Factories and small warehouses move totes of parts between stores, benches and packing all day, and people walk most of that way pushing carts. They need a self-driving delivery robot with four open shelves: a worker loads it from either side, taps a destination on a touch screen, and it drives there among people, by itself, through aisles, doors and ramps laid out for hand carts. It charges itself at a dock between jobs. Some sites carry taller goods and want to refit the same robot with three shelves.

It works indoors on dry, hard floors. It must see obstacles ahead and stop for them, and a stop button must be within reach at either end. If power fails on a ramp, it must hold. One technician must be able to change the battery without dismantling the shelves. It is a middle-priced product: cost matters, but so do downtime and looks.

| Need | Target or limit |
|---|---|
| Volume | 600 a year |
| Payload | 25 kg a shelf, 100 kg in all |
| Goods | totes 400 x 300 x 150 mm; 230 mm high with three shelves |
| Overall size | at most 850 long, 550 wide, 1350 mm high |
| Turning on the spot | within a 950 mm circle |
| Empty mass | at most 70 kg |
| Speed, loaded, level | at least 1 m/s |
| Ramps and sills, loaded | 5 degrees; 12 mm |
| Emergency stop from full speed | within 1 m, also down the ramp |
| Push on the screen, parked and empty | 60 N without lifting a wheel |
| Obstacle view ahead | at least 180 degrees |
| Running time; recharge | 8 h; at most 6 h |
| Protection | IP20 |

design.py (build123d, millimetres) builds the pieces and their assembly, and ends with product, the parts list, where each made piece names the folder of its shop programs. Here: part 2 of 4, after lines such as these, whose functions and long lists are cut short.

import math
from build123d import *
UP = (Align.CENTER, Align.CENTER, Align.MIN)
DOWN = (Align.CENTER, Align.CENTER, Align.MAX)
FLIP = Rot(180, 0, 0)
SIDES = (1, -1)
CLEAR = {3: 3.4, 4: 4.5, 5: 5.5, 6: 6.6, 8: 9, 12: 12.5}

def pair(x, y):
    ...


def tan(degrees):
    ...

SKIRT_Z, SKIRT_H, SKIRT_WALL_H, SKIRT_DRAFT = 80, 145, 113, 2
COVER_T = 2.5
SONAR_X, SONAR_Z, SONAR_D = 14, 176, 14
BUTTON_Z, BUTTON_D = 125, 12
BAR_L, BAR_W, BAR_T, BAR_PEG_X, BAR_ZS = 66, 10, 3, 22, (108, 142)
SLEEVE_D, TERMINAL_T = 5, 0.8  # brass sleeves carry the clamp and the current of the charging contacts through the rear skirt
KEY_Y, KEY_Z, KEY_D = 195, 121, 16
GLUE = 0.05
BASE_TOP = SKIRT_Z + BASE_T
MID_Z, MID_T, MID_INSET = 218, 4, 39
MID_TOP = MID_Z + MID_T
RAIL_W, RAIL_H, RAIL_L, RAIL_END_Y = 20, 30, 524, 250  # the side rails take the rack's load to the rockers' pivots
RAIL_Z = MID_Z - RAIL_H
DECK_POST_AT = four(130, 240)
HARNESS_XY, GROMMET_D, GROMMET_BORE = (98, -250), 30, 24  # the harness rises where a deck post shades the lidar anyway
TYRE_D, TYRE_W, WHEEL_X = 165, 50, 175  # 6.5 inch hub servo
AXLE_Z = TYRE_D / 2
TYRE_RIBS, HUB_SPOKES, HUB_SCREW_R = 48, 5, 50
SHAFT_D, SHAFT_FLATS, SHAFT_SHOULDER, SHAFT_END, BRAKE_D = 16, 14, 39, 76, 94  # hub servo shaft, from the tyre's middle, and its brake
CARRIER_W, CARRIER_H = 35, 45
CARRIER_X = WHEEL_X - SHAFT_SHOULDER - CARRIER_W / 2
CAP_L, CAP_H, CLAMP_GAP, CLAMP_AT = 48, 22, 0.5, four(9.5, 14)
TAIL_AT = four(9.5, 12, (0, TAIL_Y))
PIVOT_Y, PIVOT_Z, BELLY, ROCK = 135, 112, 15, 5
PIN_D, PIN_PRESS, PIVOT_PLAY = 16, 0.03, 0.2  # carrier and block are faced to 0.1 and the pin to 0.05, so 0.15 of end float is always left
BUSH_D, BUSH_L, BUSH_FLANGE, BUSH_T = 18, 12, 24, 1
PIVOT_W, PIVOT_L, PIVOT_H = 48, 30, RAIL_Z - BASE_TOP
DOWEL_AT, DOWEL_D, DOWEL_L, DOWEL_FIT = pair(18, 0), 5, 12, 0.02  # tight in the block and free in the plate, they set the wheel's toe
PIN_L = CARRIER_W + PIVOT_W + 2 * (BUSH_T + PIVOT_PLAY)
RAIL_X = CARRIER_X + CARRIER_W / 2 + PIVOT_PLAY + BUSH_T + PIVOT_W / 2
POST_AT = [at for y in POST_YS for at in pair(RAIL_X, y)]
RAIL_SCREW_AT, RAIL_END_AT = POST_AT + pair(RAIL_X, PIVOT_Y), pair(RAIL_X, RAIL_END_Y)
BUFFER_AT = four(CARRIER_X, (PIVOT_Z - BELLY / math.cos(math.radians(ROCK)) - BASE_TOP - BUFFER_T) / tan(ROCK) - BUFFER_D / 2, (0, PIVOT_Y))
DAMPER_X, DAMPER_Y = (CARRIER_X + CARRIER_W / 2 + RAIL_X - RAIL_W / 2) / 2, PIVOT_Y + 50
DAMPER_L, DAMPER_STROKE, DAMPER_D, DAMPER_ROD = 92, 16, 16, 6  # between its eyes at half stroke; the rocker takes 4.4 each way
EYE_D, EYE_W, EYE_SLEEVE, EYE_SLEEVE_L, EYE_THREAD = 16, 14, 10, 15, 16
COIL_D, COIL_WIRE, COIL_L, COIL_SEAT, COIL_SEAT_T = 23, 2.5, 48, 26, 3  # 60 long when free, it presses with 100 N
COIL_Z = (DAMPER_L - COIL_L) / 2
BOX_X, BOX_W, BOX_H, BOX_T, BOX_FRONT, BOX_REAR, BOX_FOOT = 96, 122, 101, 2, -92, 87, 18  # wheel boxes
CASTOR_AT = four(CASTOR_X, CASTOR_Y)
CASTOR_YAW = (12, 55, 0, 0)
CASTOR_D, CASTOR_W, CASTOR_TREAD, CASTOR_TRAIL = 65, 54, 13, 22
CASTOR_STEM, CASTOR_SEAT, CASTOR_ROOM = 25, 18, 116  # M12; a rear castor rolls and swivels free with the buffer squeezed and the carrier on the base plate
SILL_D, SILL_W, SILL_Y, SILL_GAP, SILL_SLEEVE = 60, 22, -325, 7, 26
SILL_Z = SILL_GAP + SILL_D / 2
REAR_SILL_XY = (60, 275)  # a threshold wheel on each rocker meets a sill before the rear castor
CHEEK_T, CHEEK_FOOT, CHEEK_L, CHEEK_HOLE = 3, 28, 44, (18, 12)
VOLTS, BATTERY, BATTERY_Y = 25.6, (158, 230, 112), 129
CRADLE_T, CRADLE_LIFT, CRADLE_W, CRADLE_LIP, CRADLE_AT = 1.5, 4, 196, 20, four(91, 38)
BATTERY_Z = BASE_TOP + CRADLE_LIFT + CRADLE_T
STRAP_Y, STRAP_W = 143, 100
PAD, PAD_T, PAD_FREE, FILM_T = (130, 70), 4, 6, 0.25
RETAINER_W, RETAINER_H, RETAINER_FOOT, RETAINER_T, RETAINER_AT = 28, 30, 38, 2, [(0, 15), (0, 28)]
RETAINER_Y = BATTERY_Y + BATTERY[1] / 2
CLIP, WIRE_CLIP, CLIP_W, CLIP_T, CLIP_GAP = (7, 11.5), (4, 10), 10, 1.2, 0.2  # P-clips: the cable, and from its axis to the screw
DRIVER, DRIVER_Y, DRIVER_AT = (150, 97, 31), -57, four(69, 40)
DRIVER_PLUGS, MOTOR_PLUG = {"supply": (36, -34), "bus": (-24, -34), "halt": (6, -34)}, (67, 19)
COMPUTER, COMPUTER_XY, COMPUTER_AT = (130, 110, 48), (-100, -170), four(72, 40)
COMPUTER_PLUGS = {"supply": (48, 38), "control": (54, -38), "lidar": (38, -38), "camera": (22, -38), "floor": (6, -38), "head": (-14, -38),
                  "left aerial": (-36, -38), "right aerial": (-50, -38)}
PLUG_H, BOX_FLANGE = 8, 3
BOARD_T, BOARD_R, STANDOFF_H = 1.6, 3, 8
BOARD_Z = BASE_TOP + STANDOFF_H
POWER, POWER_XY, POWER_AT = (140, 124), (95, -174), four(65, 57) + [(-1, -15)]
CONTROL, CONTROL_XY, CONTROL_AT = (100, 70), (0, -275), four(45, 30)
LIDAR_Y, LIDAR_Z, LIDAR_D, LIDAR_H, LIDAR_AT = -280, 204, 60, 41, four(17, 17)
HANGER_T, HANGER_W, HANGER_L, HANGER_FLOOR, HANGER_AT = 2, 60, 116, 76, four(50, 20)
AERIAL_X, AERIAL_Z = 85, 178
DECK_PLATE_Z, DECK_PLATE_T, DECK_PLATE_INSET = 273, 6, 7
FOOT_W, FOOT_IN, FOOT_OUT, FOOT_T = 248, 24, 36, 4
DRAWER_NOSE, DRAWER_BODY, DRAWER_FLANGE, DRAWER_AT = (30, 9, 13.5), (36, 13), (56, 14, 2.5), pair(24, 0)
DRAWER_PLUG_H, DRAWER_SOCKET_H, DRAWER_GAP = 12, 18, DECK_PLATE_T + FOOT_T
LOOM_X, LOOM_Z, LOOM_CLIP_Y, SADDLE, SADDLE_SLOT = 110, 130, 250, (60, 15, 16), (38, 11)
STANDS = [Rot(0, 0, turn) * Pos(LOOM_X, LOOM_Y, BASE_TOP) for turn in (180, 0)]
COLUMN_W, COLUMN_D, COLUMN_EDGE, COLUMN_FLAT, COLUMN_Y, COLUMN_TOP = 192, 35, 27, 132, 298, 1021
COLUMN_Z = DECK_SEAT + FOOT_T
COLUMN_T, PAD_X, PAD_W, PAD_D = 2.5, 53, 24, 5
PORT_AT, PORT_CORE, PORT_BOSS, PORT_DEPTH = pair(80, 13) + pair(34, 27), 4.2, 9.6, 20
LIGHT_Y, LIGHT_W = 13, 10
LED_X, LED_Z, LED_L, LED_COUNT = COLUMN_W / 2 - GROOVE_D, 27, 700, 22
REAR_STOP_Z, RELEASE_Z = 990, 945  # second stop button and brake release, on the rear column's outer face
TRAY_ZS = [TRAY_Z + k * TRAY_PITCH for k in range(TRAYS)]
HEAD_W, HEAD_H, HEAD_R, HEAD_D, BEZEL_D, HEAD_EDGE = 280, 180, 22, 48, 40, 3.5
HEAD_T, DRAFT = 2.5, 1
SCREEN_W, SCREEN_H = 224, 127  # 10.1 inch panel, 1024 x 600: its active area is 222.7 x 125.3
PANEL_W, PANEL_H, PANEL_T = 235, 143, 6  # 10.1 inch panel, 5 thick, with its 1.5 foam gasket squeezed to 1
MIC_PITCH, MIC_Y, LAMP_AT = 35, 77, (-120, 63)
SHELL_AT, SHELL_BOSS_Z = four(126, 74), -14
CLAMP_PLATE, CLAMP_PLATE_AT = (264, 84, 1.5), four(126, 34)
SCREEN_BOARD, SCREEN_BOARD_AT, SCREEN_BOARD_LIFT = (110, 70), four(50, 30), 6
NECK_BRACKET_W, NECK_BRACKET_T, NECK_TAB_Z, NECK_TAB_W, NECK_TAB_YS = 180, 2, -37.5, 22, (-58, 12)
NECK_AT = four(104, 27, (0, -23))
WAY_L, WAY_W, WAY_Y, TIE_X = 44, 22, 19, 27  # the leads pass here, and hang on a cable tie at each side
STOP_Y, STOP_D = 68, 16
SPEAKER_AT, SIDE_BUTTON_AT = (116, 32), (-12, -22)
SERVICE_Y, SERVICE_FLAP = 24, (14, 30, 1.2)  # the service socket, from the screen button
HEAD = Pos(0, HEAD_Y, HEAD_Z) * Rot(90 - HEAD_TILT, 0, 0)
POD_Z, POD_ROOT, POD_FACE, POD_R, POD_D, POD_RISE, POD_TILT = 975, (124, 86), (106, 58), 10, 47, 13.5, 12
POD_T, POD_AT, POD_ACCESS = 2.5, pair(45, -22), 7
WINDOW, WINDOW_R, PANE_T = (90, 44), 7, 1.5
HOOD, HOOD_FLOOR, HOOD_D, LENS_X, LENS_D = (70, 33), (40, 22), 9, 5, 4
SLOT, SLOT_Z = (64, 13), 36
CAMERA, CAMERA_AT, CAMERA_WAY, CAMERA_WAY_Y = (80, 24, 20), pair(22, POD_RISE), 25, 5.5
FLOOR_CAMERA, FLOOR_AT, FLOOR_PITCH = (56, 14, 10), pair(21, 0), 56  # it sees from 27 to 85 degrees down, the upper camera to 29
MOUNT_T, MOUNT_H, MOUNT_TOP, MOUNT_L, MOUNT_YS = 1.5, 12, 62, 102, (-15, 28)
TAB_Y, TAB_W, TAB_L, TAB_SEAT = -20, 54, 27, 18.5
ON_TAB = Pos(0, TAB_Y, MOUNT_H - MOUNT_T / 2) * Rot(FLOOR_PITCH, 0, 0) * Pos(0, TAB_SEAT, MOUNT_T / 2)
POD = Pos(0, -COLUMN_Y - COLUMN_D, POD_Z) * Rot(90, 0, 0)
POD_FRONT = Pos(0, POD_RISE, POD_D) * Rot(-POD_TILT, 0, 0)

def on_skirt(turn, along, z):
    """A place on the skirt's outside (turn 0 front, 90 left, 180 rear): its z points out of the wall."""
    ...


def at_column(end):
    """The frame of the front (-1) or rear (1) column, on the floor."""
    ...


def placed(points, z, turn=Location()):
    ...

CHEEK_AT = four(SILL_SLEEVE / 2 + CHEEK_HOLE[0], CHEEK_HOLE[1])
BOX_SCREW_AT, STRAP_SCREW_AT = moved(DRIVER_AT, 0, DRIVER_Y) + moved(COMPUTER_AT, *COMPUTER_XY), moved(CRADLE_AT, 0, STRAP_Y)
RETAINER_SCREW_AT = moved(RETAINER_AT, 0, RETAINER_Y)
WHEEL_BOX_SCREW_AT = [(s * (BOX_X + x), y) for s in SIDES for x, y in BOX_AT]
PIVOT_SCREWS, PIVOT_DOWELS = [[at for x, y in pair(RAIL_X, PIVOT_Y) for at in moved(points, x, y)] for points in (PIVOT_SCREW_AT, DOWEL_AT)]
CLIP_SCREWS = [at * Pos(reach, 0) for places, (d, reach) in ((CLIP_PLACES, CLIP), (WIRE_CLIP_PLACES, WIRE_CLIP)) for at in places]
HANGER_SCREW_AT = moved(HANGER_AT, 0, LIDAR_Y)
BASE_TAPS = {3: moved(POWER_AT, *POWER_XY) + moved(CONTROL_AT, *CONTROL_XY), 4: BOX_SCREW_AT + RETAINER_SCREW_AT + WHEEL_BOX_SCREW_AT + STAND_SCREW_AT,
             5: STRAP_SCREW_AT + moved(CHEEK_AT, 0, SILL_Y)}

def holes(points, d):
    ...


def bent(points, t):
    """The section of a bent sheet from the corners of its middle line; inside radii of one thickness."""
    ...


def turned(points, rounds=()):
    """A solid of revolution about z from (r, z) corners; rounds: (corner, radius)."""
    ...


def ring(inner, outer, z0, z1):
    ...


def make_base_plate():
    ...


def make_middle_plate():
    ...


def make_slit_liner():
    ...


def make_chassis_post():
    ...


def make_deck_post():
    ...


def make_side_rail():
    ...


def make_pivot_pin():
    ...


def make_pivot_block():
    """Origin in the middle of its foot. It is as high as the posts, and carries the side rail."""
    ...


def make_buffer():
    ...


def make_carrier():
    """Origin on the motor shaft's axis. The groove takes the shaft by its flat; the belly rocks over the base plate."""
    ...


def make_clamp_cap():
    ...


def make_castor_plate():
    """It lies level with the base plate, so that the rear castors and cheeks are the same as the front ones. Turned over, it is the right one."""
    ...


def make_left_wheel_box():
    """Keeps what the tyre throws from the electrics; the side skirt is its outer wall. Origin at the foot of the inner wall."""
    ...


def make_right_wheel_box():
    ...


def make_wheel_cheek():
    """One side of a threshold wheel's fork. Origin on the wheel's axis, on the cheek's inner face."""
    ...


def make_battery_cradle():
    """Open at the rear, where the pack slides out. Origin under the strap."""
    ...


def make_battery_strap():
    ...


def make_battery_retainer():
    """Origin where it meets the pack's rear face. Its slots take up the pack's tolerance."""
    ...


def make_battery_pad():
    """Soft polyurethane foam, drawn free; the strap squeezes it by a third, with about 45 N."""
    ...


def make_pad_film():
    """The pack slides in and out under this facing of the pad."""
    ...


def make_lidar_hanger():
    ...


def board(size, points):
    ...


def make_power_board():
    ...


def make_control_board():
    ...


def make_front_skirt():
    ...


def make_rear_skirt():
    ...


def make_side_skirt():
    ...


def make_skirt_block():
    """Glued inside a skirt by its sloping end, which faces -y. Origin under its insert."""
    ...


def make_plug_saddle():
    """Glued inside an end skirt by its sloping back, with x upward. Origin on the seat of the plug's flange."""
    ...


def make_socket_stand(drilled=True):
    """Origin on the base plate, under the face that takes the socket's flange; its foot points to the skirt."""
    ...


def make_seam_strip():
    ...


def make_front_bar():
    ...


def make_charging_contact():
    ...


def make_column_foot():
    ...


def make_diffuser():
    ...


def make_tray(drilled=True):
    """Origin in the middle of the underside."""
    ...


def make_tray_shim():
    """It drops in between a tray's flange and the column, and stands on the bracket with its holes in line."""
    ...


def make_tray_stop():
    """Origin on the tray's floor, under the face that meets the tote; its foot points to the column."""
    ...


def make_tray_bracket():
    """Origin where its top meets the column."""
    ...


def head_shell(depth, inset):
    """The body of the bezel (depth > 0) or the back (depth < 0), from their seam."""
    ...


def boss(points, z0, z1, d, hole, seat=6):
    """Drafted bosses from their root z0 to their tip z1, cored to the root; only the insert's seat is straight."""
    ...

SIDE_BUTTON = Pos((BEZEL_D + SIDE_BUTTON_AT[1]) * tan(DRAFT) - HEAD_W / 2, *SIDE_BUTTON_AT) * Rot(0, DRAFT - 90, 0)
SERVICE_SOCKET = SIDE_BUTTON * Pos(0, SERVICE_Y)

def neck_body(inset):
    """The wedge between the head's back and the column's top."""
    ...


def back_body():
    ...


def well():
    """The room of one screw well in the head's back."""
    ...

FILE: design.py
def make_head_back():
    with BuildPart() as back:
        add(back_body())
        add(head_shell(BEZEL_D - HEAD_D, HEAD_T), mode=Mode.SUBTRACT)
        add(neck_body(HEAD_T), mode=Mode.SUBTRACT)
        boss(NECK_AT, HEAD_T - HEAD_D, NECK_TAB_Z, 8.5, 5)
        boss(SHELL_AT, HEAD_T - HEAD_D, SHELL_BOSS_Z, 10, CLEAR[3])
        with Locations(*SHELL_AT):
            add(well(), mode=Mode.SUBTRACT)
        with BuildSketch(Plane.XY.offset(-HEAD_D)):
            with Locations((0, STOP_Y)):
                Circle(STOP_D / 2 + 0.1)
            with Locations(SPEAKER_AT):  # sound holes
                Circle(1.5)
                for radius, count in ((6, 6), (12, 12)):
                    with PolarLocations(radius, count):
                        Circle(1.5)
        extrude(amount=HEAD_T, mode=Mode.SUBTRACT)
    return back.part


ON_FRONT_COLUMN = Pos(0, 0, COLUMN_TOP) * at_column(-1)


def make_head_bracket():
    """In the front column's frame, on its top: a foot, two cheeks, and a tab on each that lies parallel to the screen."""
    t, x = NECK_BRACKET_T, NECK_BRACKET_W / 2
    head = ON_FRONT_COLUMN.inverse() * HEAD
    with BuildPart() as bracket:
        extrude(Plane.XZ * bent([(t / 2 - x, 120), (t / 2 - x, t / 2), (x - t / 2, t / 2), (x - t / 2, 120)], t), amount=-60)
        with BuildSketch(Plane.YZ):
            low, high, heel, toe = [(head * Pos(0, y, NECK_TAB_Z - t - dz)).position for dz in (0, 8) for y in NECK_TAB_YS]
            Polygon((4, 0), (44, 0), (44, 10), (heel.Y, heel.Z), (low.Y, low.Z), (high.Y, high.Z), (toe.Y, toe.Z), (4, toe.Z - 8), align=None)
        extrude(amount=x, both=True, mode=Mode.INTERSECT)
        with BuildPart(mode=Mode.PRIVATE) as tabs:
            for s in SIDES:
                section = bent([(s * (x - t / 2), NECK_TAB_Z - 2 * t), (s * (x - t / 2), NECK_TAB_Z + t / 2), (s * (x + NECK_TAB_W), NECK_TAB_Z + t / 2)], t)
                extrude(Plane.XZ.offset(-NECK_TAB_YS[0]) * section, amount=NECK_TAB_YS[1] - NECK_TAB_YS[0], dir=(0, 1, 0))
            with Locations(*[(a, b, NECK_TAB_Z) for a, b in NECK_AT]):
                Cylinder(CLEAR[4] / 2, t, align=UP, mode=Mode.SUBTRACT)
        add(head * tabs.part)
        with BuildSketch():
            with Locations(*PORT_AT):
                Circle(CLEAR[5] / 2)
            with Locations((0, WAY_Y)):
                SlotOverall(WAY_L, WAY_W)
            with Locations(*pair(TIE_X, WAY_Y - 3)):
                SlotOverall(8, 3, rotation=90)
        extrude(amount=t, mode=Mode.SUBTRACT)
    return bracket.part


def make_screen_clamp():
    with BuildPart() as plate:
        with BuildSketch():
            RectangleRounded(*CLAMP_PLATE[:2], 4)
            holes(CLAMP_PLATE_AT, CLEAR[3])
            holes(SCREEN_BOARD_AT, 4.2)  # clinch standoffs
            with Locations(*pair(88, 0)):
                RectangleRounded(40, 50, 6, mode=Mode.SUBTRACT)
        extrude(amount=CLAMP_PLATE[2])
    return plate.part


# ---------------------------------------------------------------- camera pod
POD_CHIN = (POD_FRONT * Pos(0, -POD_FACE[1] / 2)).position
POD_SLOPE = math.degrees(math.atan2(POD_CHIN.Y + POD_ROOT[1] / 2, POD_CHIN.Z))
POD_SLOT = Pos(0, SLOT_Z * tan(POD_SLOPE) - POD_ROOT[1] / 2, SLOT_Z) * Rot(90 - POD_SLOPE, 0, 0)


def pod_body():
    with BuildPart() as body:
        with BuildSketch():
            RectangleRounded(*POD_ROOT, POD_R)
        with BuildSketch(Plane(POD_FRONT)):
            RectangleRounded(*POD_FACE, POD_R)
        loft(ruled=True)
        fillet(body.faces().sort_by(Axis.Z)[-1].edges(), 3)
    return body.part


def pod_room():
    chin = POD_T / math.cos(math.radians(POD_SLOPE))
    face_chin = POD_T / math.cos(math.radians(POD_SLOPE - POD_TILT))
    with BuildPart() as room:
        for plane, (w, h), low in ((Plane.XY, POD_ROOT, chin), (Plane(POD_FRONT), POD_FACE, face_chin)):
            with BuildSketch(plane):
                with Locations((0, (low - POD_T) / 2)):
                    RectangleRounded(w - 2 * POD_T, h - POD_T - low, POD_R - POD_T)
        loft(ruled=True)
        split(bisect_by=Plane(POD_FRONT).offset(-POD_T), keep=Keep.BOTTOM)
    return room.part


def pod_recess():
    with BuildPart() as recess:
        with BuildSketch(Plane(POD_FRONT).offset(-PANE_T)):
            RectangleRounded(WINDOW[0] + 0.6, WINDOW[1] + 1, WINDOW_R + 0.3)
        extrude(amount=2.5, dir=(0, 0, 1))
    return recess.part


def pod_slot(length):
    with BuildPart() as slot:
        with BuildSketch(Plane(POD_SLOT).offset(-POD_T - 0.01)):
            RectangleRounded(*SLOT, 2)
        extrude(amount=length, dir=(0, -1, 0))
    return slot.part


def make_camera_pod():
    with BuildPart() as pod:
        add(pod_body())
        with BuildPart(mode=Mode.PRIVATE) as room:
            add(pod_room())
            with Locations(*[(x, y, MOUNT_T) for x, y in POD_AT]):  # bosses, cored down to the wall behind their inserts
                Cone(3.6, 4.1, POD_D, align=UP, mode=Mode.SUBTRACT)
                Cone(2, 1.5, POD_D, align=UP)
                Cylinder(2, 5, align=UP)
            add(pod_room(), mode=Mode.INTERSECT)
        add(room.part, mode=Mode.SUBTRACT)
        add(pod_recess(), mode=Mode.SUBTRACT)
        with BuildSketch(Plane(POD_FRONT)):
            RectangleRounded(WINDOW[0] - 6, WINDOW[1] - 6, WINDOW_R - 3)
        extrude(amount=5, dir=(0, 0, -1), mode=Mode.SUBTRACT)
        add(pod_slot(2 * POD_T), mode=Mode.SUBTRACT)
    return pod.part


def hood(z, grow):
    """The funnel in front of the lenses, from its mouth at z."""
    with BuildPart() as funnel:
        for (w, h), depth in ((HOOD, 0), (HOOD_FLOOR, HOOD_D)):
            with BuildSketch(Plane.XY.offset(z - depth)):
                RectangleRounded(w + grow, h + 2 * grow, 4 + grow)
        loft(ruled=True)
    return funnel.part


def pod_window_body():
    with BuildPart() as body:
        with BuildSketch():
            RectangleRounded(*WINDOW, WINDOW_R)
        extrude(amount=PANE_T)
        add(hood(0, 1))
    return body.part


def make_pod_window():
    with BuildPart() as window:
        add(pod_window_body())
        add(hood(PANE_T, 0), mode=Mode.SUBTRACT)
        with Locations(*pair(LENS_X, (HOOD_D + PANE_T / 2) * tan(POD_TILT))):
            Hole(LENS_D / 2 + 0.6)
    return window.part


def make_slot_window():
    with BuildPart() as pane:
        with BuildSketch():
            RectangleRounded(SLOT[0] + 6, SLOT[1] + 5, 2)
        extrude(amount=PANE_T)
    return pane.part


def make_camera_mount():
    """A hat for the upper camera, with a tab that aims the lower one down through the slot."""
    t, half, top, (low, high) = MOUNT_T, MOUNT_TOP / 2, MOUNT_H - MOUNT_T / 2, MOUNT_YS
    tip = Vector(TAB_Y, top) + Vector(TAB_L, 0).rotate(Axis.Z, FLOOR_PITCH)
    with BuildPart() as mount:
        hat = bent([(-MOUNT_L / 2, t / 2), (-half, t / 2), (-half, top), (half, top), (half, t / 2), (MOUNT_L / 2, t / 2)], t)
        extrude(Plane.XZ.offset(-low) * hat, amount=high - low, dir=(0, 1, 0))
        extrude(Plane.YZ * bent([(low, top), (TAB_Y, top), tip], t), amount=TAB_W / 2, both=True)
        with BuildSketch():  # ears for the pod's screws
            with Locations(*POD_AT):
                RectangleRounded(MOUNT_L - 2 * POD_AT[0][0], 12, 3)
                Rectangle(MOUNT_L - 2 * POD_AT[0][0], 12, align=(Align.CENTER, Align.MIN))
        extrude(amount=t)
        with BuildSketch():
            with Locations(*POD_AT, *CAMERA_AT):
                Circle(CLEAR[3] / 2)
            with Locations((0, CAMERA_WAY_Y)):
                SlotOverall(CAMERA_WAY + 4, 14, rotation=90)
        extrude(amount=MOUNT_H, mode=Mode.SUBTRACT)
        with BuildSketch(Plane(ON_TAB)):
            SlotOverall(16, 8)
            with Locations(*FLOOR_AT):
                Circle(2.1)  # clinch nuts M3
        extrude(amount=-t, mode=Mode.SUBTRACT)
    return mount.part


# ---------------------------------------------------------------- hub servo: z along its shaft, outward
HUB_BEARING_ZS = (-23, 10)  # two 6003-2RS, 17 x 35 x 10


def make_hub_stator():
    """Hollow shaft, spider, lamination stack and the 27 windings."""
    with BuildPart() as stator:
        add(turned([(4, 1 - SHAFT_END), (5, -SHAFT_END), (SHAFT_D / 2 - 0.5, -SHAFT_END), (SHAFT_D / 2, 0.5 - SHAFT_END), (SHAFT_D / 2, -SHAFT_SHOULDER), (10, -SHAFT_SHOULDER), (10, -23), (8.5, -23), (8.5, -13), (11, -13),
                    (11, -3), (35, -3), (35, -12), (54, -12), (54, 12), (35, 12), (35, 3), (11, 3), (11, 10), (8.5, 10), (8.5, 20), (0, 20), (0, -4), (4, -4)]))
        with Locations((0, 0, -SHAFT_SHOULDER)):
            with GridLocations(SHAFT_FLATS + 4, 0, 2, 1):
                Box(4, SHAFT_D, SHAFT_END, align=DOWN, mode=Mode.SUBTRACT)
        with PolarLocations(45, 27):
            Box(13, 7, 33)
    return stator.part


def make_hub_encoder():
    return ring(22, 58, 3, 7)


def make_hub_rotor():
    with BuildPart() as rotor:
        add(turned([(0, 21), (15, 21), (15, 20), (17.5, 20), (17.5, 10), (22, 10), (22, 20), (58.5, 20), (58.5, -20), (64, -20), (64, 23), (62, 25), (58, 25), (56, 23), (26, 23), (22, 26), (0, 26)]))
        with BuildSketch(Plane.XY.offset(23)):
            with PolarLocations(0, HUB_SPOKES, 180 / HUB_SPOKES):
                Polygon((20, -7), (57, -16), (57, 16), (20, 7), align=None)
        extrude(amount=2, taper=30)
    return rotor.part


def make_hub_screw():
    return button_screw(4, 3) & Cylinder(5, 5, align=UP)


def make_hub_brake_magnet():
    r, back = BRAKE_D / 2, 1 - SHAFT_SHOULDER
    with BuildPart() as magnet:
        add(turned([(10, back), (r - 1, back), (r, back + 1), (r, -23.3), (24.5, -23.3), (22.5, -26), (10, -26)]))
        with Locations(*[(18, s * 32, back) for s in SIDES]):
            Cylinder(3.5, 4, align=DOWN)
    return magnet.part


def make_hub_brake_disc():
    return ring(48, BRAKE_D - 2, -23, -20)


def make_hub_magnets():
    return ring(109.2, 117, -12, 12)


def make_hub_cover():
    with BuildPart() as cover:
        add(turned([(10.2, -25.5), (22, -25.5), (24, -23), (24, -20), (BRAKE_D / 2 - 1, -20), (BRAKE_D / 2 - 1, -23), (64, -23), (64, -20), (50, -20), (48, -17.5), (22, -17.5),
                    (22, -13), (17.5, -13), (17.5, -23), (15, -23), (15, -23.5), (10.2, -23.5)]))
        with Locations((0, 0, -23)):
            with PolarLocations(60.5, 6):
                Cylinder(3, 2, align=DOWN)
    return cover.part


def make_tyre():
    r, w = TYRE_D / 2, TYRE_W / 2
    grooves = [p for z in (-9, 9) for p in ((r, z - 1), (r - 1.5, z - 1), (r - 1.5, z + 1), (r, z + 1))]
    with BuildPart() as tyre:
        add(turned([(64, -23), (66, -w), (r, -w), *grooves, (r, w), (66, w), (64, 23)], [(2, 8), (11, 8)]))
        with Locations((0, 0, w)):  # ribs round the sidewall
            with PolarLocations(70.5, TYRE_RIBS):
                Box(7, 4.5, 3, mode=Mode.SUBTRACT)
    return tyre.part


def make_hub_bearing_inner():
    return ring(17, 25.8, 0, 10)


def make_hub_bearing_outer():
    return ring(26, 35, 0, 10)


# ---------------------------------------------------------------- coil-over damper: each half stands on its eye, whose axis is x
DAMPER_TOP = COIL_Z + COIL_L - COIL_SEAT_T - DAMPER_STROKE / 2
ROD_TIP = COIL_Z + DAMPER_STROKE


def damper_half(stem):
    """Eye, neck and spring seat; stem: the (r, z) corners above the seat."""
    under = COIL_Z - COIL_SEAT_T
    with BuildPart() as half:
        add(turned([(0, 0), (5, 0), (5, under), (COIL_SEAT / 2, under), (COIL_SEAT / 2, COIL_Z), (DAMPER_D / 2, COIL_Z), *stem]))
        with Locations(Rot(0, 90, 0)):
            Cylinder(EYE_D / 2, EYE_W)
            Cylinder(EYE_SLEEVE / 2 + 0.05, EYE_W, mode=Mode.SUBTRACT)
    return half.part


def make_damper_body():
    bore, floor = DAMPER_ROD / 2 + 0.025, ROD_TIP - DAMPER_STROKE / 2 - 1
    return damper_half([(DAMPER_D / 2, DAMPER_TOP), (bore, DAMPER_TOP), (bore, floor), (0, floor)])


def make_damper_rod():
    pilot, tip = COIL_Z + COIL_SEAT_T, DAMPER_L - ROD_TIP
    return damper_half([(DAMPER_D / 2, pilot), (DAMPER_ROD / 2, pilot), (DAMPER_ROD / 2, tip), (0, tip)])


def make_damper_spring():
    return ring(COIL_D - 2 * COIL_WIRE, COIL_D, 0, COIL_L)


# ---------------------------------------------------------------- castors and threshold wheels
CASTOR_DROP = SKIRT_Z - CASTOR_D / 2
CASTOR_BODY = CASTOR_W - 2 * CASTOR_TREAD - 2


def make_castor_stem():
    with BuildPart() as stem:
        with BuildSketch():
            RegularPolygon(9.5, 6, major_radius=False)
        extrude(amount=-6)
        add(turned([(0, CASTOR_STEM), (5.4, CASTOR_STEM), (6, CASTOR_STEM - 0.6), (6, 0), (5, 0), (5, -24), (7, -24), (7, -28), (0, -28)]))
    return stem.part


def make_castor_body():
    with BuildPart() as body:
        with BuildSketch(Plane.YZ):
            with Locations((-CASTOR_TRAIL, -CASTOR_DROP)):
                Circle(CASTOR_D / 2 - 3)
        extrude(amount=CASTOR_BODY / 2, both=True)
        fillet(body.edges().filter_by(GeomType.CIRCLE), 2)
        with Locations((0, 0, -6)):
            Cylinder(CASTOR_BODY / 2 - 0.5, CASTOR_DROP - 2, align=DOWN)
        add(turned([(0, 0), (5.05, 0), (5.05, -23.9), (7.1, -23.9), (7.1, -28.1), (0, -28.1)]), mode=Mode.SUBTRACT)
        with Locations(Pos(0, -CASTOR_TRAIL, -CASTOR_DROP) * Rot(0, 90, 0)):
            Cylinder(4.05, CASTOR_W, mode=Mode.SUBTRACT)
    return body.part


def make_castor_hubs():
    r, w, inner = CASTOR_D / 2 - 6, CASTOR_W / 2, CASTOR_BODY / 2 + 1
    half = [(4, inner - 0.9), (8, inner - 0.9), (8, inner), (r, inner), (r, w + 0.5), (r - 2.5, w + 0.5), (r - 3, w - 0.5), (r / 2, w + 1.5), (0, w + 1.5)]
    return turned([(a, -b) for a, b in reversed(half)] + half, [(1, 60), (16, 60)])


def make_castor_tread():
    r, w = CASTOR_D / 2, CASTOR_TREAD / 2
    return turned([(r - 6, -w), (r, -w), (r, w), (r - 6, w)], [(1, 4), (2, 4)])


def make_sill_sleeve():
    return ring(6.2, 12, -SILL_SLEEVE / 2, SILL_SLEEVE / 2)


def make_sill_hub():
    r, w = SILL_D / 2 - 9, SILL_W / 2
    half = [(r, w), (r - 3, w), (r - 4, w - 3), (12, w - 3), (11, w + 1.8), (6.05, w + 1.8)]
    return turned([(a, -b) for a, b in reversed(half)] + half)


def make_sill_tread():
    r, w = SILL_D / 2, SILL_W / 2
    return turned([(r - 9, -w), (r, -w), (r, w), (r - 9, w)], [(1, 4), (2, 4)])


# ---------------------------------------------------------------- bought electrics
def sockets(points, z, size=(14, 10)):
    with Locations(*[(x, y, z) for x, y in points]):
        Box(*size, PLUG_H, align=UP)


BATTERY_PLUGS = {name: (x, BATTERY[1] / 2 + PLUG_H, 90) for name, x in (("power", 52), ("data", 28))}


def make_battery():
    """Its sockets and its pull handle are on the rear face."""
    with BuildPart() as battery:
        Box(*BATTERY, align=UP)
        fillet(battery.edges(), 4)
        with Locations(*BATTERY_PLUGS.values()):
            Box(18, PLUG_H, 12, align=(Align.CENTER, Align.MAX, Align.CENTER))
        with BuildSketch(Plane.XY.offset(46)):
            with Locations((0, BATTERY[1] / 2)):
                RectangleRounded(104, 84, 14)
                RectangleRounded(90, 70, 7, mode=Mode.SUBTRACT)
        extrude(amount=16)
    return battery.part


def make_wheel_driver():
    w, length, h = DRIVER
    with BuildPart() as driver:
        with BuildSketch():
            RectangleRounded(w, length, 3)
            holes(DRIVER_AT, CLEAR[4])
        extrude(amount=BOX_FLANGE)
        Box(w - 26, length, h, align=UP)
        with Locations((0, 14, h)):
            with GridLocations(8, 0, 14, 1):
                Box(4, 56, 5, align=DOWN, mode=Mode.SUBTRACT)
        sockets([DRIVER_PLUGS["supply"], DRIVER_PLUGS["bus"]], h, (20, 12))
        sockets([DRIVER_PLUGS["halt"]], h, (10, 8))
        with Locations((0, 0, MOTOR_PLUG[1])):  # a motor socket at each end
            Box(2 * MOTOR_PLUG[0], 30, 14)
    return driver.part


def make_computer():
    w, length, h = COMPUTER
    with BuildPart() as computer:
        with BuildSketch():
            RectangleRounded(w + 26, length - 14, 3)
            holes(COMPUTER_AT, CLEAR[4])
        extrude(amount=BOX_FLANGE)
        Box(*COMPUTER, align=UP)
        with Locations((0, 0, h)):
            with GridLocations(8, 0, 15, 1):
                Box(4, 52, 8, align=DOWN, mode=Mode.SUBTRACT)
        sockets(COMPUTER_PLUGS.values(), h, (11, 9))
    return computer.part


def make_lidar():
    with BuildPart() as lidar:
        add(turned([(0, 0), (LIDAR_D / 2, 0), (LIDAR_D / 2, 22), (24, 23), (23, LIDAR_H), (0, LIDAR_H)], [(4, 3)]))
        with Locations((0, LIDAR_D / 2, 6)):
            Box(12, 8, 7)
        with Locations(*LIDAR_AT):
            Cylinder(1.5, 6, align=UP, mode=Mode.SUBTRACT)
    return lidar.part


def make_sonar():
    r = SONAR_D / 2 - GLUE
    return turned([(0, 1.3), (1.2, 1.3), (1.6, 0.8), (6, 0.8), (6.5, 1.2), (8, 1), (8, 0), (r, 0), (r, -18), (3, -18), (3, -22), (0, -22)])


def make_push_button():
    """For a 12.2 mm panel hole."""
    with BuildPart() as button:
        add(turned([(0, 4), (7.5, 4), (7.5, 0), (BUTTON_D / 2, 0), (BUTTON_D / 2, -12), (5, -12), (5, -16), (0, -16)], [(1, 3.5)]))
        with Locations(*[(x, y, -16) for x, y in pair(2.5, 0)]):
            Box(0.5, 2.8, 4, align=DOWN)
    return button.part


def make_release_button():
    """Its face lies 4 below the rim of its guard, so that only a fingertip works it."""
    with BuildPart() as button:
        add(turned([(0, 2), (7, 2), (7, 1), (9, 1), (9.5, 6), (11, 6), (11, 0), (STOP_D / 2, 0), (STOP_D / 2, -9.5), (7.5, -9.5), (7.5, -18), (0, -18)], [(1, 0.5), (5, 1)]))
        with Locations((0, 0, -18)):
            with GridLocations(4, 0, 3, 1):
                Box(0.5, 2.8, 4, align=DOWN)
    return button.part


def make_service_socket():
    with BuildPart() as socket:
        with BuildSketch():
            RectangleRounded(*SERVICE_FLAP[:2], 3)
        extrude(amount=SERVICE_FLAP[2])
        fillet(socket.edges().group_by(Axis.Z)[-1], 0.8)
        Cylinder(BUTTON_D / 2, 12, align=DOWN)
        Cylinder(4, 20, align=DOWN)
    return socket.part


def panel_nut(d, flats):
    with BuildPart() as nut:
        with BuildSketch():
            RegularPolygon(flats / 2, 6, major_radius=False)
            holes([(0, 0)], d)
        extrude(amount=-3)
    return nut.part


def make_button_nut():
    return panel_nut(BUTTON_D, 14)


def make_key_nut():
    return panel_nut(KEY_D, 19)


def make_key_switch():
    with BuildPart() as switch:
        add(turned([(0, 2.5), (8.5, 2.5), (9.5, 1.5), (9.5, 0), (KEY_D / 2, 0), (KEY_D / 2, -14), (7, -14), (7, -24), (0, -24)]))
        with Locations((0, 0, 2.5)):
            Cylinder(4.05, 16, align=DOWN, mode=Mode.SUBTRACT)
        with Locations(*[(x, y, -24) for x, y in pair(3, 0)]):
            Box(0.5, 2.8, 5, align=DOWN)
    return switch.part


def make_key():
    """The lock's plug with its key, and the ring with the spare key."""
    with BuildPart() as key:
        with Locations((0, 0, 2.5)):
            Cylinder(4, 16, align=DOWN)
        with BuildSketch(Plane.YZ):
            with Locations((0, 3)):
                Rectangle(5, 4)
            with Locations((0, 10)):
                RectangleRounded(16, 13, 5)
        extrude(amount=1, both=True)
        with Locations((0, -12, 11)):
            Torus(7, 0.7)
        with BuildSketch(Plane.YZ):
            with Locations((-22, 11)):
                RectangleRounded(12, 13, 5)
            with Locations((-33, 11)):
                Rectangle(14, 5)
        extrude(amount=1, both=True)
    return key.part


def make_aerial():
    with BuildPart() as aerial:
        Box(60, 18, 1, align=DOWN)
        with Locations((0, 0, -1)):
            Box(6, 6, 3, align=DOWN)
    return aerial.part


def make_led_strip():
    with BuildPart() as strip:
        Box(0.6, 8, LED_L, align=(Align.MIN, Align.CENTER, Align.MIN))
        with Locations(*[(0.6, 0, (k + 0.5) * LED_L / LED_COUNT) for k in range(LED_COUNT)]):
            Box(1.6, 5, 5, align=(Align.MIN, Align.CENTER, Align.CENTER))
        Box(5.5, 6, 6, align=(Align.MIN, Align.CENTER, Align.MIN))
    return strip.part


SCREEN_PLUG = (88, 0, -HEAD_T - PANEL_T - 3)


def make_screen():
    with BuildPart() as screen:
        with BuildSketch(Plane.XY.offset(-HEAD_T)):
            RectangleRounded(SCREEN_W - 0.6, SCREEN_H - 0.6, 1)
        extrude(amount=HEAD_T - 0.4)
        with Locations((0, 0, -HEAD_T)):
            Box(PANEL_W, PANEL_H, PANEL_T, align=DOWN)
        with Locations(SCREEN_PLUG):
            Box(8, 26, 3, align=UP)
    return screen.part


SCREEN_BOARD_PLUGS = {"supply": (-30, -27), "data": (30, -27), "screen": (46, 0), "speaker": (30, 27), "microphones": (-30, 27), "button": (-46, 0), "service": (-46, 13)}


def make_screen_board():
    with BuildPart() as unit:
        add(board(SCREEN_BOARD, SCREEN_BOARD_AT))
        with Locations((0, 0, BOARD_T)):  # heat sink on the processor
            Box(32, 32, 2, align=UP)
            with GridLocations(5, 0, 7, 1):
                Box(2, 32, 10, align=UP)
        sockets([(x, -y) for x, y in SCREEN_BOARD_PLUGS.values()], BOARD_T, (10, 9))
    return unit.part


def make_microphones():
    with BuildPart() as strip:
        Box(3 * MIC_PITCH + 14, 9, BOARD_T, align=DOWN)
        with Locations((0, 0, -BOARD_T)):
            with GridLocations(MIC_PITCH, 0, 4, 1):
                Cylinder(2.5, 1.5, align=DOWN)
            Box(10, 6, 5, align=DOWN)
    return strip.part


def make_speaker():
    return turned([(0, 1.6), (15.6, 0.7), (15.6, 0), (18, 0), (18, 1), (14.5, 3), (8, 3), (8, 5.5), (0, 5.5)])


def make_stop_body():
    """For a panel hole of 16.2 to 16.5 mm."""
    with BuildPart() as body:
        add(turned([(6.7, 5), (10, 5), (10, 0), (STOP_D / 2, 0), (STOP_D / 2, -9.5), (7.5, -9.5), (7.5, -24), (0, -24), (0, 0), (6.7, 0)], [(1, 1.2)]))
        with Locations((0, 0, -24)):
            with GridLocations(7, 8, 2, 2):
                Box(2.8, 0.5, 5, align=DOWN)
    return body.part


def make_stop_head():
    return turned([(0, 27), (15, 27), (15, 13), (6.6, 13), (6.6, 4), (0, 4)], [(1, 7), (2, 1.5)])


def make_stop_nut():
    return panel_nut(STOP_D, 19)


def make_depth_camera():
    with BuildPart() as camera:
        with BuildSketch():
            RectangleRounded(*CAMERA[:2], 8)
        extrude(amount=CAMERA[2])
        with Locations(*placed(pair(LENS_X, 0), CAMERA[2])):
            add(turned([(0, 0), (LENS_D / 2, 0), (LENS_D / 2, 6), (0, 6)], [(2, 1.2)]))
        with Locations(*[(x, 0) for x, y in CAMERA_AT]):
            Cylinder(1.5, 6, align=UP, mode=Mode.SUBTRACT)
        Box(10, 6, 2, align=DOWN)
    return camera.part


def make_floor_sensor():
    with BuildPart() as camera:
        with BuildSketch():
            RectangleRounded(*FLOOR_CAMERA[:2], 3)
        extrude(amount=FLOOR_CAMERA[2])
        with Locations(*placed(FLOOR_AT, FLOOR_CAMERA[2])):
            CounterBoreHole(CLEAR[3] / 2, 3.2, 3.5)
        with Locations(*placed(pair(9, 0), FLOOR_CAMERA[2])):
            Hole(3.5, 1)
        Box(10, 6, 2, align=DOWN)
    return camera.part


def make_drawer_plug():
    """Origin under its flange; its nose points down."""
    with BuildPart() as plug:
        Box(*DRAWER_NOSE, align=DOWN)
        chamfer(plug.edges().group_by(Axis.Z)[0], 1.5)
        with BuildSketch():
            RectangleRounded(*DRAWER_FLANGE[:2], 2)
            holes(DRAWER_AT, CLEAR[3])
        extrude(amount=DRAWER_FLANGE[2])
        Box(*DRAWER_BODY, DRAWER_PLUG_H, align=UP)
    return plug.part


def make_drawer_socket():
    """Origin on top of its flange; the leads enter its side."""
    mouth = DECK_PLATE_T - 1
    with BuildPart() as socket:
        with BuildSketch(Plane.XY.offset(mouth)):
            RectangleRounded(*DRAWER_BODY, 1.5)
        extrude(amount=-mouth - DRAWER_SOCKET_H)
        with Locations((0, 0, mouth)):
            Box(DRAWER_NOSE[0] + 0.6, DRAWER_NOSE[1] + 0.6, DRAWER_NOSE[2] - FOOT_T, align=DOWN, mode=Mode.SUBTRACT)
        chamfer(socket.faces().sort_by(Axis.Z)[-1].inner_wires()[0].edges(), 1)
        with BuildSketch():
            RectangleRounded(*DRAWER_FLANGE[:2], 2)
            Rectangle(DRAWER_NOSE[0] + 1, DRAWER_NOSE[1] + 1, mode=Mode.SUBTRACT)
            holes(DRAWER_AT, CLEAR[3])
        extrude(amount=-DRAWER_FLANGE[2])
    return socket.part


def make_bush():
    """0.08 tight in its H7 bore; once in, 0.05 free on the pin."""
    bore, seat, end = PIN_D / 2 + 0.025, BUSH_D / 2 + 0.04, BUSH_T - BUSH_L
    return turned([(bore, BUSH_T), (BUSH_FLANGE / 2, BUSH_T), (BUSH_FLANGE / 2, 0), (seat, 0), (seat, end + 0.8), (seat - 0.4, end), (bore, end)])


def snap_bush(hole, bore, panel, lip):
    r = hole / 2 - 0.05
    inside = max(bore / 2, r - 1.2)
    with BuildPart() as bush:
        add(turned([(bore / 2, 2), (r + lip, 2), (r + lip, 0), (r, 0), (r, -panel - 0.4), (r + 0.45, -panel - 0.4), (r - 0.3, -panel - 3), (inside, -panel - 3), (inside, 0)], [(1, 1)]))
        with PolarLocations(r, 4):
            Box(r, hole / 6, panel + 3, align=DOWN, mode=Mode.SUBTRACT)
    return bush.part

def make_cable_bush():
    return snap_bush(GROMMET_D, GROMMET_BORE, MID_T, 2.5)


def make_camera_bush():
    return snap_bush(CAMERA_WAY, CAMERA_WAY - 4, COLUMN_T, 2)


def p_clip(d, reach):
    """The cable runs along y over the origin; the screw is at x = reach."""
    t, end = CLIP_T, reach + CLIP_W / 2
    r, bend, upper = (d + t) / 2, 1 + t / 2, 1.5 * t + CLIP_GAP
    fall = math.degrees(math.asin((r + t / 2 - upper - bend) / (r + bend)))
    x = (r + bend) * math.cos(math.radians(fall))
    with BuildPart() as band:
        with BuildLine(Plane.XZ) as path:
            Line((end, t / 2), (0, t / 2))
            CenterArc((0, r + t / 2), r, -90, -270 - fall)
            CenterArc((x, upper + bend), bend, 180 - fall, 90 + fall)
            Line((x, upper), (end, upper))
        with BuildSketch(Plane(origin=(end, 0, t / 2), x_dir=(0, 1, 0), z_dir=(-1, 0, 0))):
            Rectangle(CLIP_W, t)
        sweep(path=path.line)
        with Locations((reach, 0)):
            Cylinder(2.2, 10, mode=Mode.SUBTRACT)
        fillet(band.edges().filter_by(Axis.Z).group_by(Axis.X)[-1], 4)
    return band.part


def make_cable_clip():
    return p_clip(*CLIP)


def make_wire_clip():
    return p_clip(*WIRE_CLIP)


LOOM_CLIP_H = 3  # from its base to the lead's axis


def make_loom_clip():
    """The lead runs along x and snaps in from above."""
    with BuildPart() as clip:
        with BuildSketch(Plane.YZ):
            with Locations((0, LOOM_CLIP_H)):
                Circle(2.7)
                Circle(1.5, mode=Mode.SUBTRACT)
                Rectangle(2, 3, align=(Align.CENTER, Align.MIN), mode=Mode.SUBTRACT)
        extrude(amount=4, both=True)
        with BuildSketch():
            RectangleRounded(16, 16, 2)
        extrude(amount=1.2)
    return clip.part


def make_hole_plug():
    r = POD_ACCESS / 2 - 0.05
    return turned([(0, 1), (4.5, 1), (5, 0), (r, 0), (r, -PAD_D - 0.4), (r + 0.4, -PAD_D - 0.4), (r - 0.3, -PAD_D - 2.5), (r - 0.9, -PAD_D - 2.5), (r - 0.9, 0), (0, 0)])


# ---------------------------------------------------------------- fasteners
def socket_screw(d, length, head, top, key, rounds=()):
    with BuildPart() as screw:
        add(turned([(0, -length), (0.4 * d, -length), (d / 2, 0.1 * d - length), *head, (0, top)], rounds))
        with BuildSketch(Plane.XY.offset(top)):
            RegularPolygon(key / 2, 6, major_radius=False)
        extrude(amount=-0.35 * d, mode=Mode.SUBTRACT)
    return screw.part


def button_screw(d, length):
    """ISO 7380."""
    across, key = {3: (5.7, 2), 4: (7.6, 2.5), 5: (9.5, 3), 6: (10.5, 4), 8: (14, 5)}[d]
    top = 0.55 * d
    return socket_screw(d, length, [(d / 2, 0), (across / 2, 0), (across / 2, 0.15 * top), (0.38 * across, 0.74 * top), (0.21 * across, top)], top, key, [(6, 0.6 * d)])


def cap_screw(d, length):
    """ISO 4762."""
    across, key = {3: (5.5, 2.5), 4: (7, 3), 5: (8.5, 4), 6: (10, 5)}[d]
    return socket_screw(d, length, [(d / 2, 0), (across / 2, 0), (across / 2, 0.9 * d), (across / 2 - 0.08 * d, d)], d, key)


def sunk_screw(d, length):
    """ISO 10642."""
    return socket_screw(d, length, [(d / 2, -0.62 * d), (1.12 * d, 0)], 0, {3: 2, 6: 4}[d])


def nut(d, flats, high, collar=0):
    with BuildPart() as part:
        with BuildSketch():
            RegularPolygon(flats / 2, 6, major_radius=False)
        extrude(amount=high)
        if collar:
            Cylinder(0.46 * flats, high + collar, align=UP)
        Cylinder(d / 2, high + collar, align=UP, mode=Mode.SUBTRACT)
    return part.part


def clinch_nut(d):
    across, high, shank = {3: (6.3, 1.5, 4.2), 4: (7.9, 2, 5.4)}[d]
    return turned([(d / 2, -0.9), (shank / 2, -0.9), (shank / 2, 0), (across / 2, 0), (across / 2, high), (d / 2, high)])


def make_dowel():
    """ISO 2338."""
    r = DOWEL_D / 2
    return turned([(0, 0), (r - 0.5, 0), (r, 0.5), (r, DOWEL_L - 0.5), (r - 0.5, DOWEL_L), (0, DOWEL_L)])


def make_standoff():
    with BuildPart() as standoff:
        with BuildSketch():
            RegularPolygon(2.75, 6, major_radius=False)
        extrude(amount=STANDOFF_H)
        Cylinder(1.5, 6, align=DOWN)
        with Locations((0, 0, STANDOFF_H)):
            Cylinder(1.5, 6, align=DOWN, mode=Mode.SUBTRACT)
    return standoff.part


def make_ring_terminal():
    with BuildPart() as terminal:
        Cylinder(3.5, TERMINAL_T, align=UP)
        with Locations((7, 0, 0)):
            Box(10, 4, TERMINAL_T, align=UP)
        with Locations((10, 0, 0)):
            Box(6, 4, 4, align=UP)
        Cylinder(1.6, TERMINAL_T, align=UP, mode=Mode.SUBTRACT)
    return terminal.part


if __name__ == "__main__":
    LEFT_RIGHT = [Rot(0, 0, 0), Rot(0, 0, 180)]
    CARRIERS = [Pos(s * CARRIER_X, 0, AXLE_Z) for s in SIDES]
    PIVOTS = [Pos(s * RAIL_X, PIVOT_Y, PIVOT_Z) * Rot(0, 90 * s, 0) for s in SIDES]
    PINS = [at * Pos(0, 0, PIVOT_W / 2 + BUSH_T + PIVOT_PLAY - PIN_L) for at in PIVOTS]
    PIN_ENDS = [at * end for at in PINS for end in (FLIP, Pos(0, 0, PIN_L))]
    DAMPERS = [Pos(s * DAMPER_X, DAMPER_Y, PIVOT_Z) for s in SIDES]
    EYES = [*[Pos(s * (CARRIER_X + CARRIER_W / 2), DAMPER_Y, PIVOT_Z) * Rot(0, 90 * s, 0) for s in SIDES],
            *[Pos(s * (RAIL_X - RAIL_W / 2), DAMPER_Y, PIVOT_Z + DAMPER_L) * Rot(0, -90 * s, 0) for s in SIDES]]
    HUBS = [side * Pos(WHEEL_X, 0, AXLE_Z) * Rot(0, 90, 0) for side in LEFT_RIGHT]
    CASTORS = [Pos(x, y, SKIRT_Z) * Rot(0, 0, yaw) for (x, y), yaw in zip(CASTOR_AT, CASTOR_YAW)]
    CASTOR_AXLES = [castor * Pos(0, -CASTOR_TRAIL, -CASTOR_DROP) * Rot(0, 90, 0) for castor in CASTORS]
    FORKS = [Pos(0, SILL_Y, SILL_Z), *[Pos(x, y, SILL_Z) * side for (x, y), side in zip(pair(*REAR_SILL_XY), LEFT_RIGHT)]]
    SILLS = [at * Rot(0, 90, 0) for at in FORKS]
    COLUMNS = [at_column(-1), at_column(1)]
    GROOVES = [column_at * Pos(s * LED_X, LIGHT_Y, COLUMN_Z) * Rot(0, 0, 90 - 90 * s) for column_at in COLUMNS for s in SIDES]
    TRAY_ENDS = [Pos(0, 0, z) * column_at for z in TRAY_ZS for column_at in COLUMNS]
    CONTACTS = [on_skirt(180, 0, z) for z in BAR_ZS]
    CONTACT_SCREWS, CONTACT_STUDS = [[contact * Pos(s * BAR_PEG_X, 0) for contact in CONTACTS] for s in SIDES]
    KEY = on_skirt(90, KEY_Y, KEY_Z)
    REAR_STOP, RELEASE = [COLUMNS[1] * Pos(0, COLUMN_D, z) * Rot(-90, 0, 0) for z in (REAR_STOP_Z, RELEASE_Z)]
    BUTTONS = [on_skirt(0, 0, BUTTON_Z), HEAD * SIDE_BUTTON]
    SERVICE = HEAD * SERVICE_SOCKET
    SONARS = [on_skirt(0, s * SONAR_X, SONAR_Z) for s in SIDES]
    AERIALS = [on_skirt(0, s * AERIAL_X, AERIAL_Z) * Pos(0, 0, -COVER_T - GLUE) for s in SIDES]
    STOPS = [HEAD * Pos(0, STOP_Y, -HEAD_D) * FLIP, REAR_STOP]
    INSIDE = Pos(0, 0, -COVER_T)
    SKIRT_SOCKETS = [stand * Pos(0, 0, LOOM_Z - BASE_TOP) * Rot(-90, 0, -90) for stand in STANDS]
    SKIRT_PLUGS = [at * Pos(0, 0, DRAWER_GAP) for at in SKIRT_SOCKETS]
    LOOM_CLIP = on_skirt(90, LOOM_CLIP_Y, LOOM_Z) * Pos(0, 0, -COVER_T - GLUE) * FLIP
    TOWARD_COLUMN = Rot(90, 0, 0)
    SLOT_PANE = POD * POD_SLOT * Pos(0, 0, -POD_T - PANE_T - GLUE)

    chassis_post, deck_post, side_rail, buffer = make_chassis_post(), make_deck_post(), make_side_rail(), make_buffer()
    carrier, clamp_cap, castor_plate, cheek = make_carrier(), make_clamp_cap(), make_castor_plate(), make_wheel_cheek()
    pivot_block, pivot_pin, bush, dowel, pin_washer = make_pivot_block(), make_pivot_pin(), make_bush(), make_dowel(), ring(8.4, 24, 0, 2)
    damper_body, damper_rod, damper_spring = make_damper_body(), make_damper_rod(), make_damper_spring()
    eye_sleeve, eye_washer = ring(6.2, EYE_SLEEVE, 0, EYE_SLEEVE_L), ring(6.4, 18, 0, 1.6)
    stator, encoder, rotor, magnets, hub_cover, tyre = make_hub_stator(), make_hub_encoder(), make_hub_rotor(), make_hub_magnets(), make_hub_cover(), make_tyre()
    inner_race, outer_race, brake_magnet, brake_disc, hub_screw = make_hub_bearing_inner(), make_hub_bearing_outer(), make_hub_brake_magnet(), make_hub_brake_disc(), make_hub_screw()
    sill_sleeve, sill_hub, sill_tread = make_sill_sleeve(), make_sill_hub(), make_sill_tread()
    castor_stem, castor_body, castor_hubs, castor_tread = make_castor_stem(), make_castor_body(), make_castor_hubs(), make_castor_tread()
    side_skirt, skirt_block, seam_strip, front_bar, contact = make_side_skirt(), make_skirt_block(), make_seam_strip(), make_front_bar(), make_charging_contact()
    foot, diffuser, led_strip, tray, tray_bracket = make_column_foot(), make_diffuser(), make_led_strip(), make_tray(), make_tray_bracket()
    sonar, aerial, push_button, button_nut, standoff, terminal = make_sonar(), make_aerial(), make_push_button(), make_button_nut(), make_standoff(), make_ring_terminal()
    cable_clip, wire_clip, m4_washer = make_cable_clip(), make_wire_clip(), ring(4.3, 9, 0, 0.8)
    hole_plug, tray_shim, tray_stop, m3_clinch, m4_clinch = make_hole_plug(), make_tray_shim(), make_tray_stop(), clinch_nut(3), clinch_nut(4)
    drawer_plug, drawer_socket, plug_saddle, socket_stand = make_drawer_plug(), make_drawer_socket(), make_plug_saddle(), make_socket_stand()
    stop_body, stop_head, stop_nut = make_stop_body(), make_stop_head(), make_stop_nut()
    m3x6, m3x8, m3x10, m4x6, m4x8, m4x12, m4x25 = [button_screw(*size) for size in ((3, 6), (3, 8), (3, 10), (4, 6), (4, 8), (4, 12), (4, 25))]
    m5x8, m5x10, m5x12, m5x20, m6x16, m6x40, m8x20, m8x50 = [button_screw(*size) for size in ((5, 8), (5, 10), (5, 12), (5, 20), (6, 16), (6, 40), (8, 20), (8, 50))]
    cap_m3x8, cap_m4x10, cap_m5x20, cap_m6x30, cap_m6x40 = [cap_screw(*size) for size in ((3, 8), (4, 10), (5, 20), (6, 30), (6, 40))]
    sleeve, m3_washer = ring(3.2, SLEEVE_D, 0, COVER_T), ring(3.2, 7, 0, 0.5)
    sunk_m3x12, sunk_m6x16 = sunk_screw(3, 12), sunk_screw(6, 16)
    m3_nut, m6_nut, m12_nut, m12_washer = nut(3, 5.5, 2.4, 1.6), nut(6, 10, 5.2, 1.8), nut(12, 18, 10.8, 3.6), ring(13, 24, 0, 2.5)
    m3_insert, m4_insert, clinch_standoff, spacer = ring(3, 4, -4, 0), ring(4, 5, -6, 0), ring(3, 4.2, 0, SCREEN_BOARD_LIFT), ring(5.3, 10, 0, CRADLE_LIFT)

    assembly = Compound(children=[
        Pos(0, 0, SKIRT_Z) * make_base_plate(),  # Base plate-1
        *[at * castor_stem for at in CASTORS],  # Castor stem
        *[at * castor_body for at in CASTORS],  # Castor body
        *[at * castor_hubs for at in CASTOR_AXLES],  # Castor hubs
        *[at * Pos(0, 0, s * (CASTOR_W - CASTOR_TREAD) / 2) * castor_tread for at in CASTOR_AXLES for s in SIDES],  # Castor tread
        *[at * m12_washer for at in placed(CASTOR_AT, BASE_TOP)],  # Castor washer
        *[at * m12_nut for at in placed(CASTOR_AT, BASE_TOP + 2.5)],  # Castor nut
        *[at * side * Pos(SILL_SLEEVE / 2, 0) * cheek for at in FORKS for side in LEFT_RIGHT],  # Wheel cheek
        *[at * place * m5x8 for at in FORKS for place in placed(CHEEK_AT, SKIRT_Z - CHEEK_T - SILL_Z, FLIP)],  # Cheek screw
        *[at * sill_sleeve for at in SILLS],  # Threshold wheel sleeve
        *[at * sill_hub for at in SILLS],  # Threshold wheel hub
        *[at * sill_tread for at in SILLS],  # Threshold wheel tread
        *[at * Pos(0, 0, SILL_SLEEVE / 2 + CHEEK_T) * m6x40 for at in SILLS],  # Axle screw
        *[at * FLIP * Pos(0, 0, SILL_SLEEVE / 2 + CHEEK_T) * m6_nut for at in SILLS],  # Axle nut
        *[at * buffer for at in placed(BUFFER_AT, BASE_TOP)],  # Buffer
        *[at * carrier for at in CARRIERS],  # Wheel carrier
        *[at * clamp_cap for at in CARRIERS],  # Clamp cap
        *[at * place * cap_m6x40 for at in CARRIERS for place in placed(CLAMP_AT, -CLAMP_GAP - CAP_H, FLIP)],  # Clamp screw
        *[at * castor_plate for at in (Pos(0, 0, SKIRT_Z), Pos(0, 0, BASE_TOP) * Rot(0, 180, 0))],  # Castor plate
        *[at * place * m6x16 for at in CARRIERS for place in placed(TAIL_AT, SKIRT_Z - AXLE_Z, FLIP)],  # Castor plate screw
        *[at * pivot_pin for at in PINS],  # Pivot pin
        *[at * pin_washer for at in PIN_ENDS],  # Pin washer
        *[at * Pos(0, 0, 2) * m8x20 for at in PIN_ENDS],  # Pin screw
        *[at * pivot_block for at in placed(pair(RAIL_X, PIVOT_Y), BASE_TOP)],  # Pivot block
        *[at * end * Pos(0, 0, PIVOT_W / 2) * bush for at in PIVOTS for end in (FLIP, Location())],  # Bush
        *[at * dowel for at in placed(PIVOT_DOWELS, SKIRT_Z)],  # Block dowel
        *[at * m6x16 for at in placed(PIVOT_SCREWS, SKIRT_Z, FLIP)],  # Block screw
        *[at * stator for at in HUBS],  # Hub motor stator
        *[at * encoder for at in HUBS],  # Hub motor encoder
        *[at * rotor for at in HUBS],  # Hub motor rotor
        *[at * magnets for at in HUBS],  # Hub motor magnets
        *[at * hub_cover for at in HUBS],  # Hub motor cover
        *[at * Rot(0, 0, 360 / HUB_SPOKES * k) * Pos(HUB_SCREW_R, 0, 23) * hub_screw for at in HUBS for k in range(HUB_SPOKES)],  # Hub motor screw
        *[at * brake_magnet for at in HUBS],  # Hub brake magnet
        *[at * brake_disc for at in HUBS],  # Hub brake disc
        *[at * Pos(0, 0, z) * inner_race for at in HUBS for z in HUB_BEARING_ZS],  # Hub bearing inner ring
        *[at * Pos(0, 0, z) * outer_race for at in HUBS for z in HUB_BEARING_ZS],  # Hub bearing outer ring
        *[at * tyre for at in HUBS],  # Tyre
        Pos(BOX_X, 0, BASE_TOP) * make_left_wheel_box(),  # Left wheel box-1
        Pos(-BOX_X, 0, BASE_TOP) * make_right_wheel_box(),  # Right wheel box-1
        *[at * Pos(0, 0, -BOX_T) * FLIP * m4_clinch for at in CLIP_SCREWS[:2]],  # Clip nut
        *[at * m4x6 for at in placed(WHEEL_BOX_SCREW_AT, BASE_TOP + BOX_T)],  # Wheel box screw
        *[at * spacer for at in placed(STRAP_SCREW_AT, BASE_TOP)],  # Cradle spacer
        Pos(0, STRAP_Y, BATTERY_Z - CRADLE_T) * make_battery_cradle(),  # Battery cradle-1
        Pos(0, BATTERY_Y, BATTERY_Z) * make_battery(),  # Battery-1
        Pos(0, STRAP_Y, BATTERY_Z + BATTERY[2]) * make_pad_film(),  # Pad film-1
        Pos(0, STRAP_Y, BATTERY_Z + BATTERY[2] + FILM_T) * make_battery_pad(),  # Battery pad-1
        Pos(0, STRAP_Y, BATTERY_Z) * make_battery_strap(),  # Battery strap-1
        *[at * m5x12 for at in placed(STRAP_SCREW_AT, BATTERY_Z + CRADLE_T)],  # Strap screw
        Pos(0, RETAINER_Y, BASE_TOP) * make_battery_retainer(),  # Battery retainer-1
        *[at * m4x6 for at in placed(RETAINER_SCREW_AT, BASE_TOP + RETAINER_T)],  # Retainer screw
        Pos(0, DRIVER_Y, BASE_TOP) * make_wheel_driver(),  # Wheel driver-1
        Pos(*COMPUTER_XY, BASE_TOP) * make_computer(),  # Navigation computer-1
        *[at * m4x8 for at in placed(BOX_SCREW_AT, BASE_TOP + BOX_FLANGE)],  # Box screw
        *[at * standoff for at in placed(BASE_TAPS[3], BASE_TOP)],  # Board standoff
        Pos(*POWER_XY, BOARD_Z) * make_power_board(),  # Power board-1
        Pos(*CONTROL_XY, BOARD_Z) * make_control_board(),  # Control board-1
        *[at * m3x6 for at in placed(BASE_TAPS[3], BOARD_Z + BOARD_T)],  # Board screw
        *[at * chassis_post for at in placed(POST_AT, BASE_TOP)],  # Chassis post
        *[at * m8x20 for at in placed(POST_AT, SKIRT_Z, FLIP) + placed(RAIL_END_AT, MID_TOP)],  # Post screw
        *[at * side_rail for at in placed(pair(RAIL_X, 0), RAIL_Z)],  # Side rail
        *[at * m8x50 for at in placed(RAIL_SCREW_AT, MID_TOP)],  # Rail screw
        *[at * damper_body for at in DAMPERS],  # Damper body
        *[at * Pos(0, 0, DAMPER_L) * FLIP * damper_rod for at in DAMPERS],  # Damper rod
        *[at * Pos(0, 0, COIL_Z) * damper_spring for at in DAMPERS],  # Damper spring
        *[at * eye_sleeve for at in EYES],  # Damper sleeve
        *[at * Pos(0, 0, EYE_SLEEVE_L) * eye_washer for at in EYES],  # Damper washer
        *[at * Pos(0, 0, EYE_SLEEVE_L + 1.6) * cap_m6x30 for at in EYES],  # Damper screw
        Pos(0, 0, MID_Z) * make_middle_plate(),  # Middle plate-1
        Pos(*HARNESS_XY, MID_TOP) * make_cable_bush(),  # Cable bush-1
        Pos(0, LIDAR_Y, LIDAR_Z - HANGER_T) * make_lidar_hanger(),  # Lidar hanger-1
        Pos(0, LIDAR_Y, LIDAR_Z) * make_lidar(),  # Lidar-1
        *[Pos(0, LIDAR_Y) * at * m3x6 for at in placed(LIDAR_AT, LIDAR_Z - HANGER_T, FLIP)],  # Lidar screw
        *[at * m4x6 for at in placed(HANGER_SCREW_AT, MID_Z - HANGER_T, FLIP)],  # Hanger screw
        *[at * deck_post for at in placed(DECK_POST_AT, MID_TOP)],  # Deck post
        *[at * m6x16 for at in placed(DECK_POST_AT, MID_Z, FLIP)],  # Deck post screw
        Pos(0, 0, MID_TOP) * make_slit_liner(),  # Slit liner-1
        Pos(0, 0, SKIRT_Z) * make_front_skirt(),  # Front skirt-1
        Pos(0, 0, SKIRT_Z) * Rot(0, 0, 180) * make_rear_skirt(),  # Rear skirt-1
        *[Pos(0, 0, SKIRT_Z) * side * side_skirt for side in LEFT_RIGHT],  # Side skirt
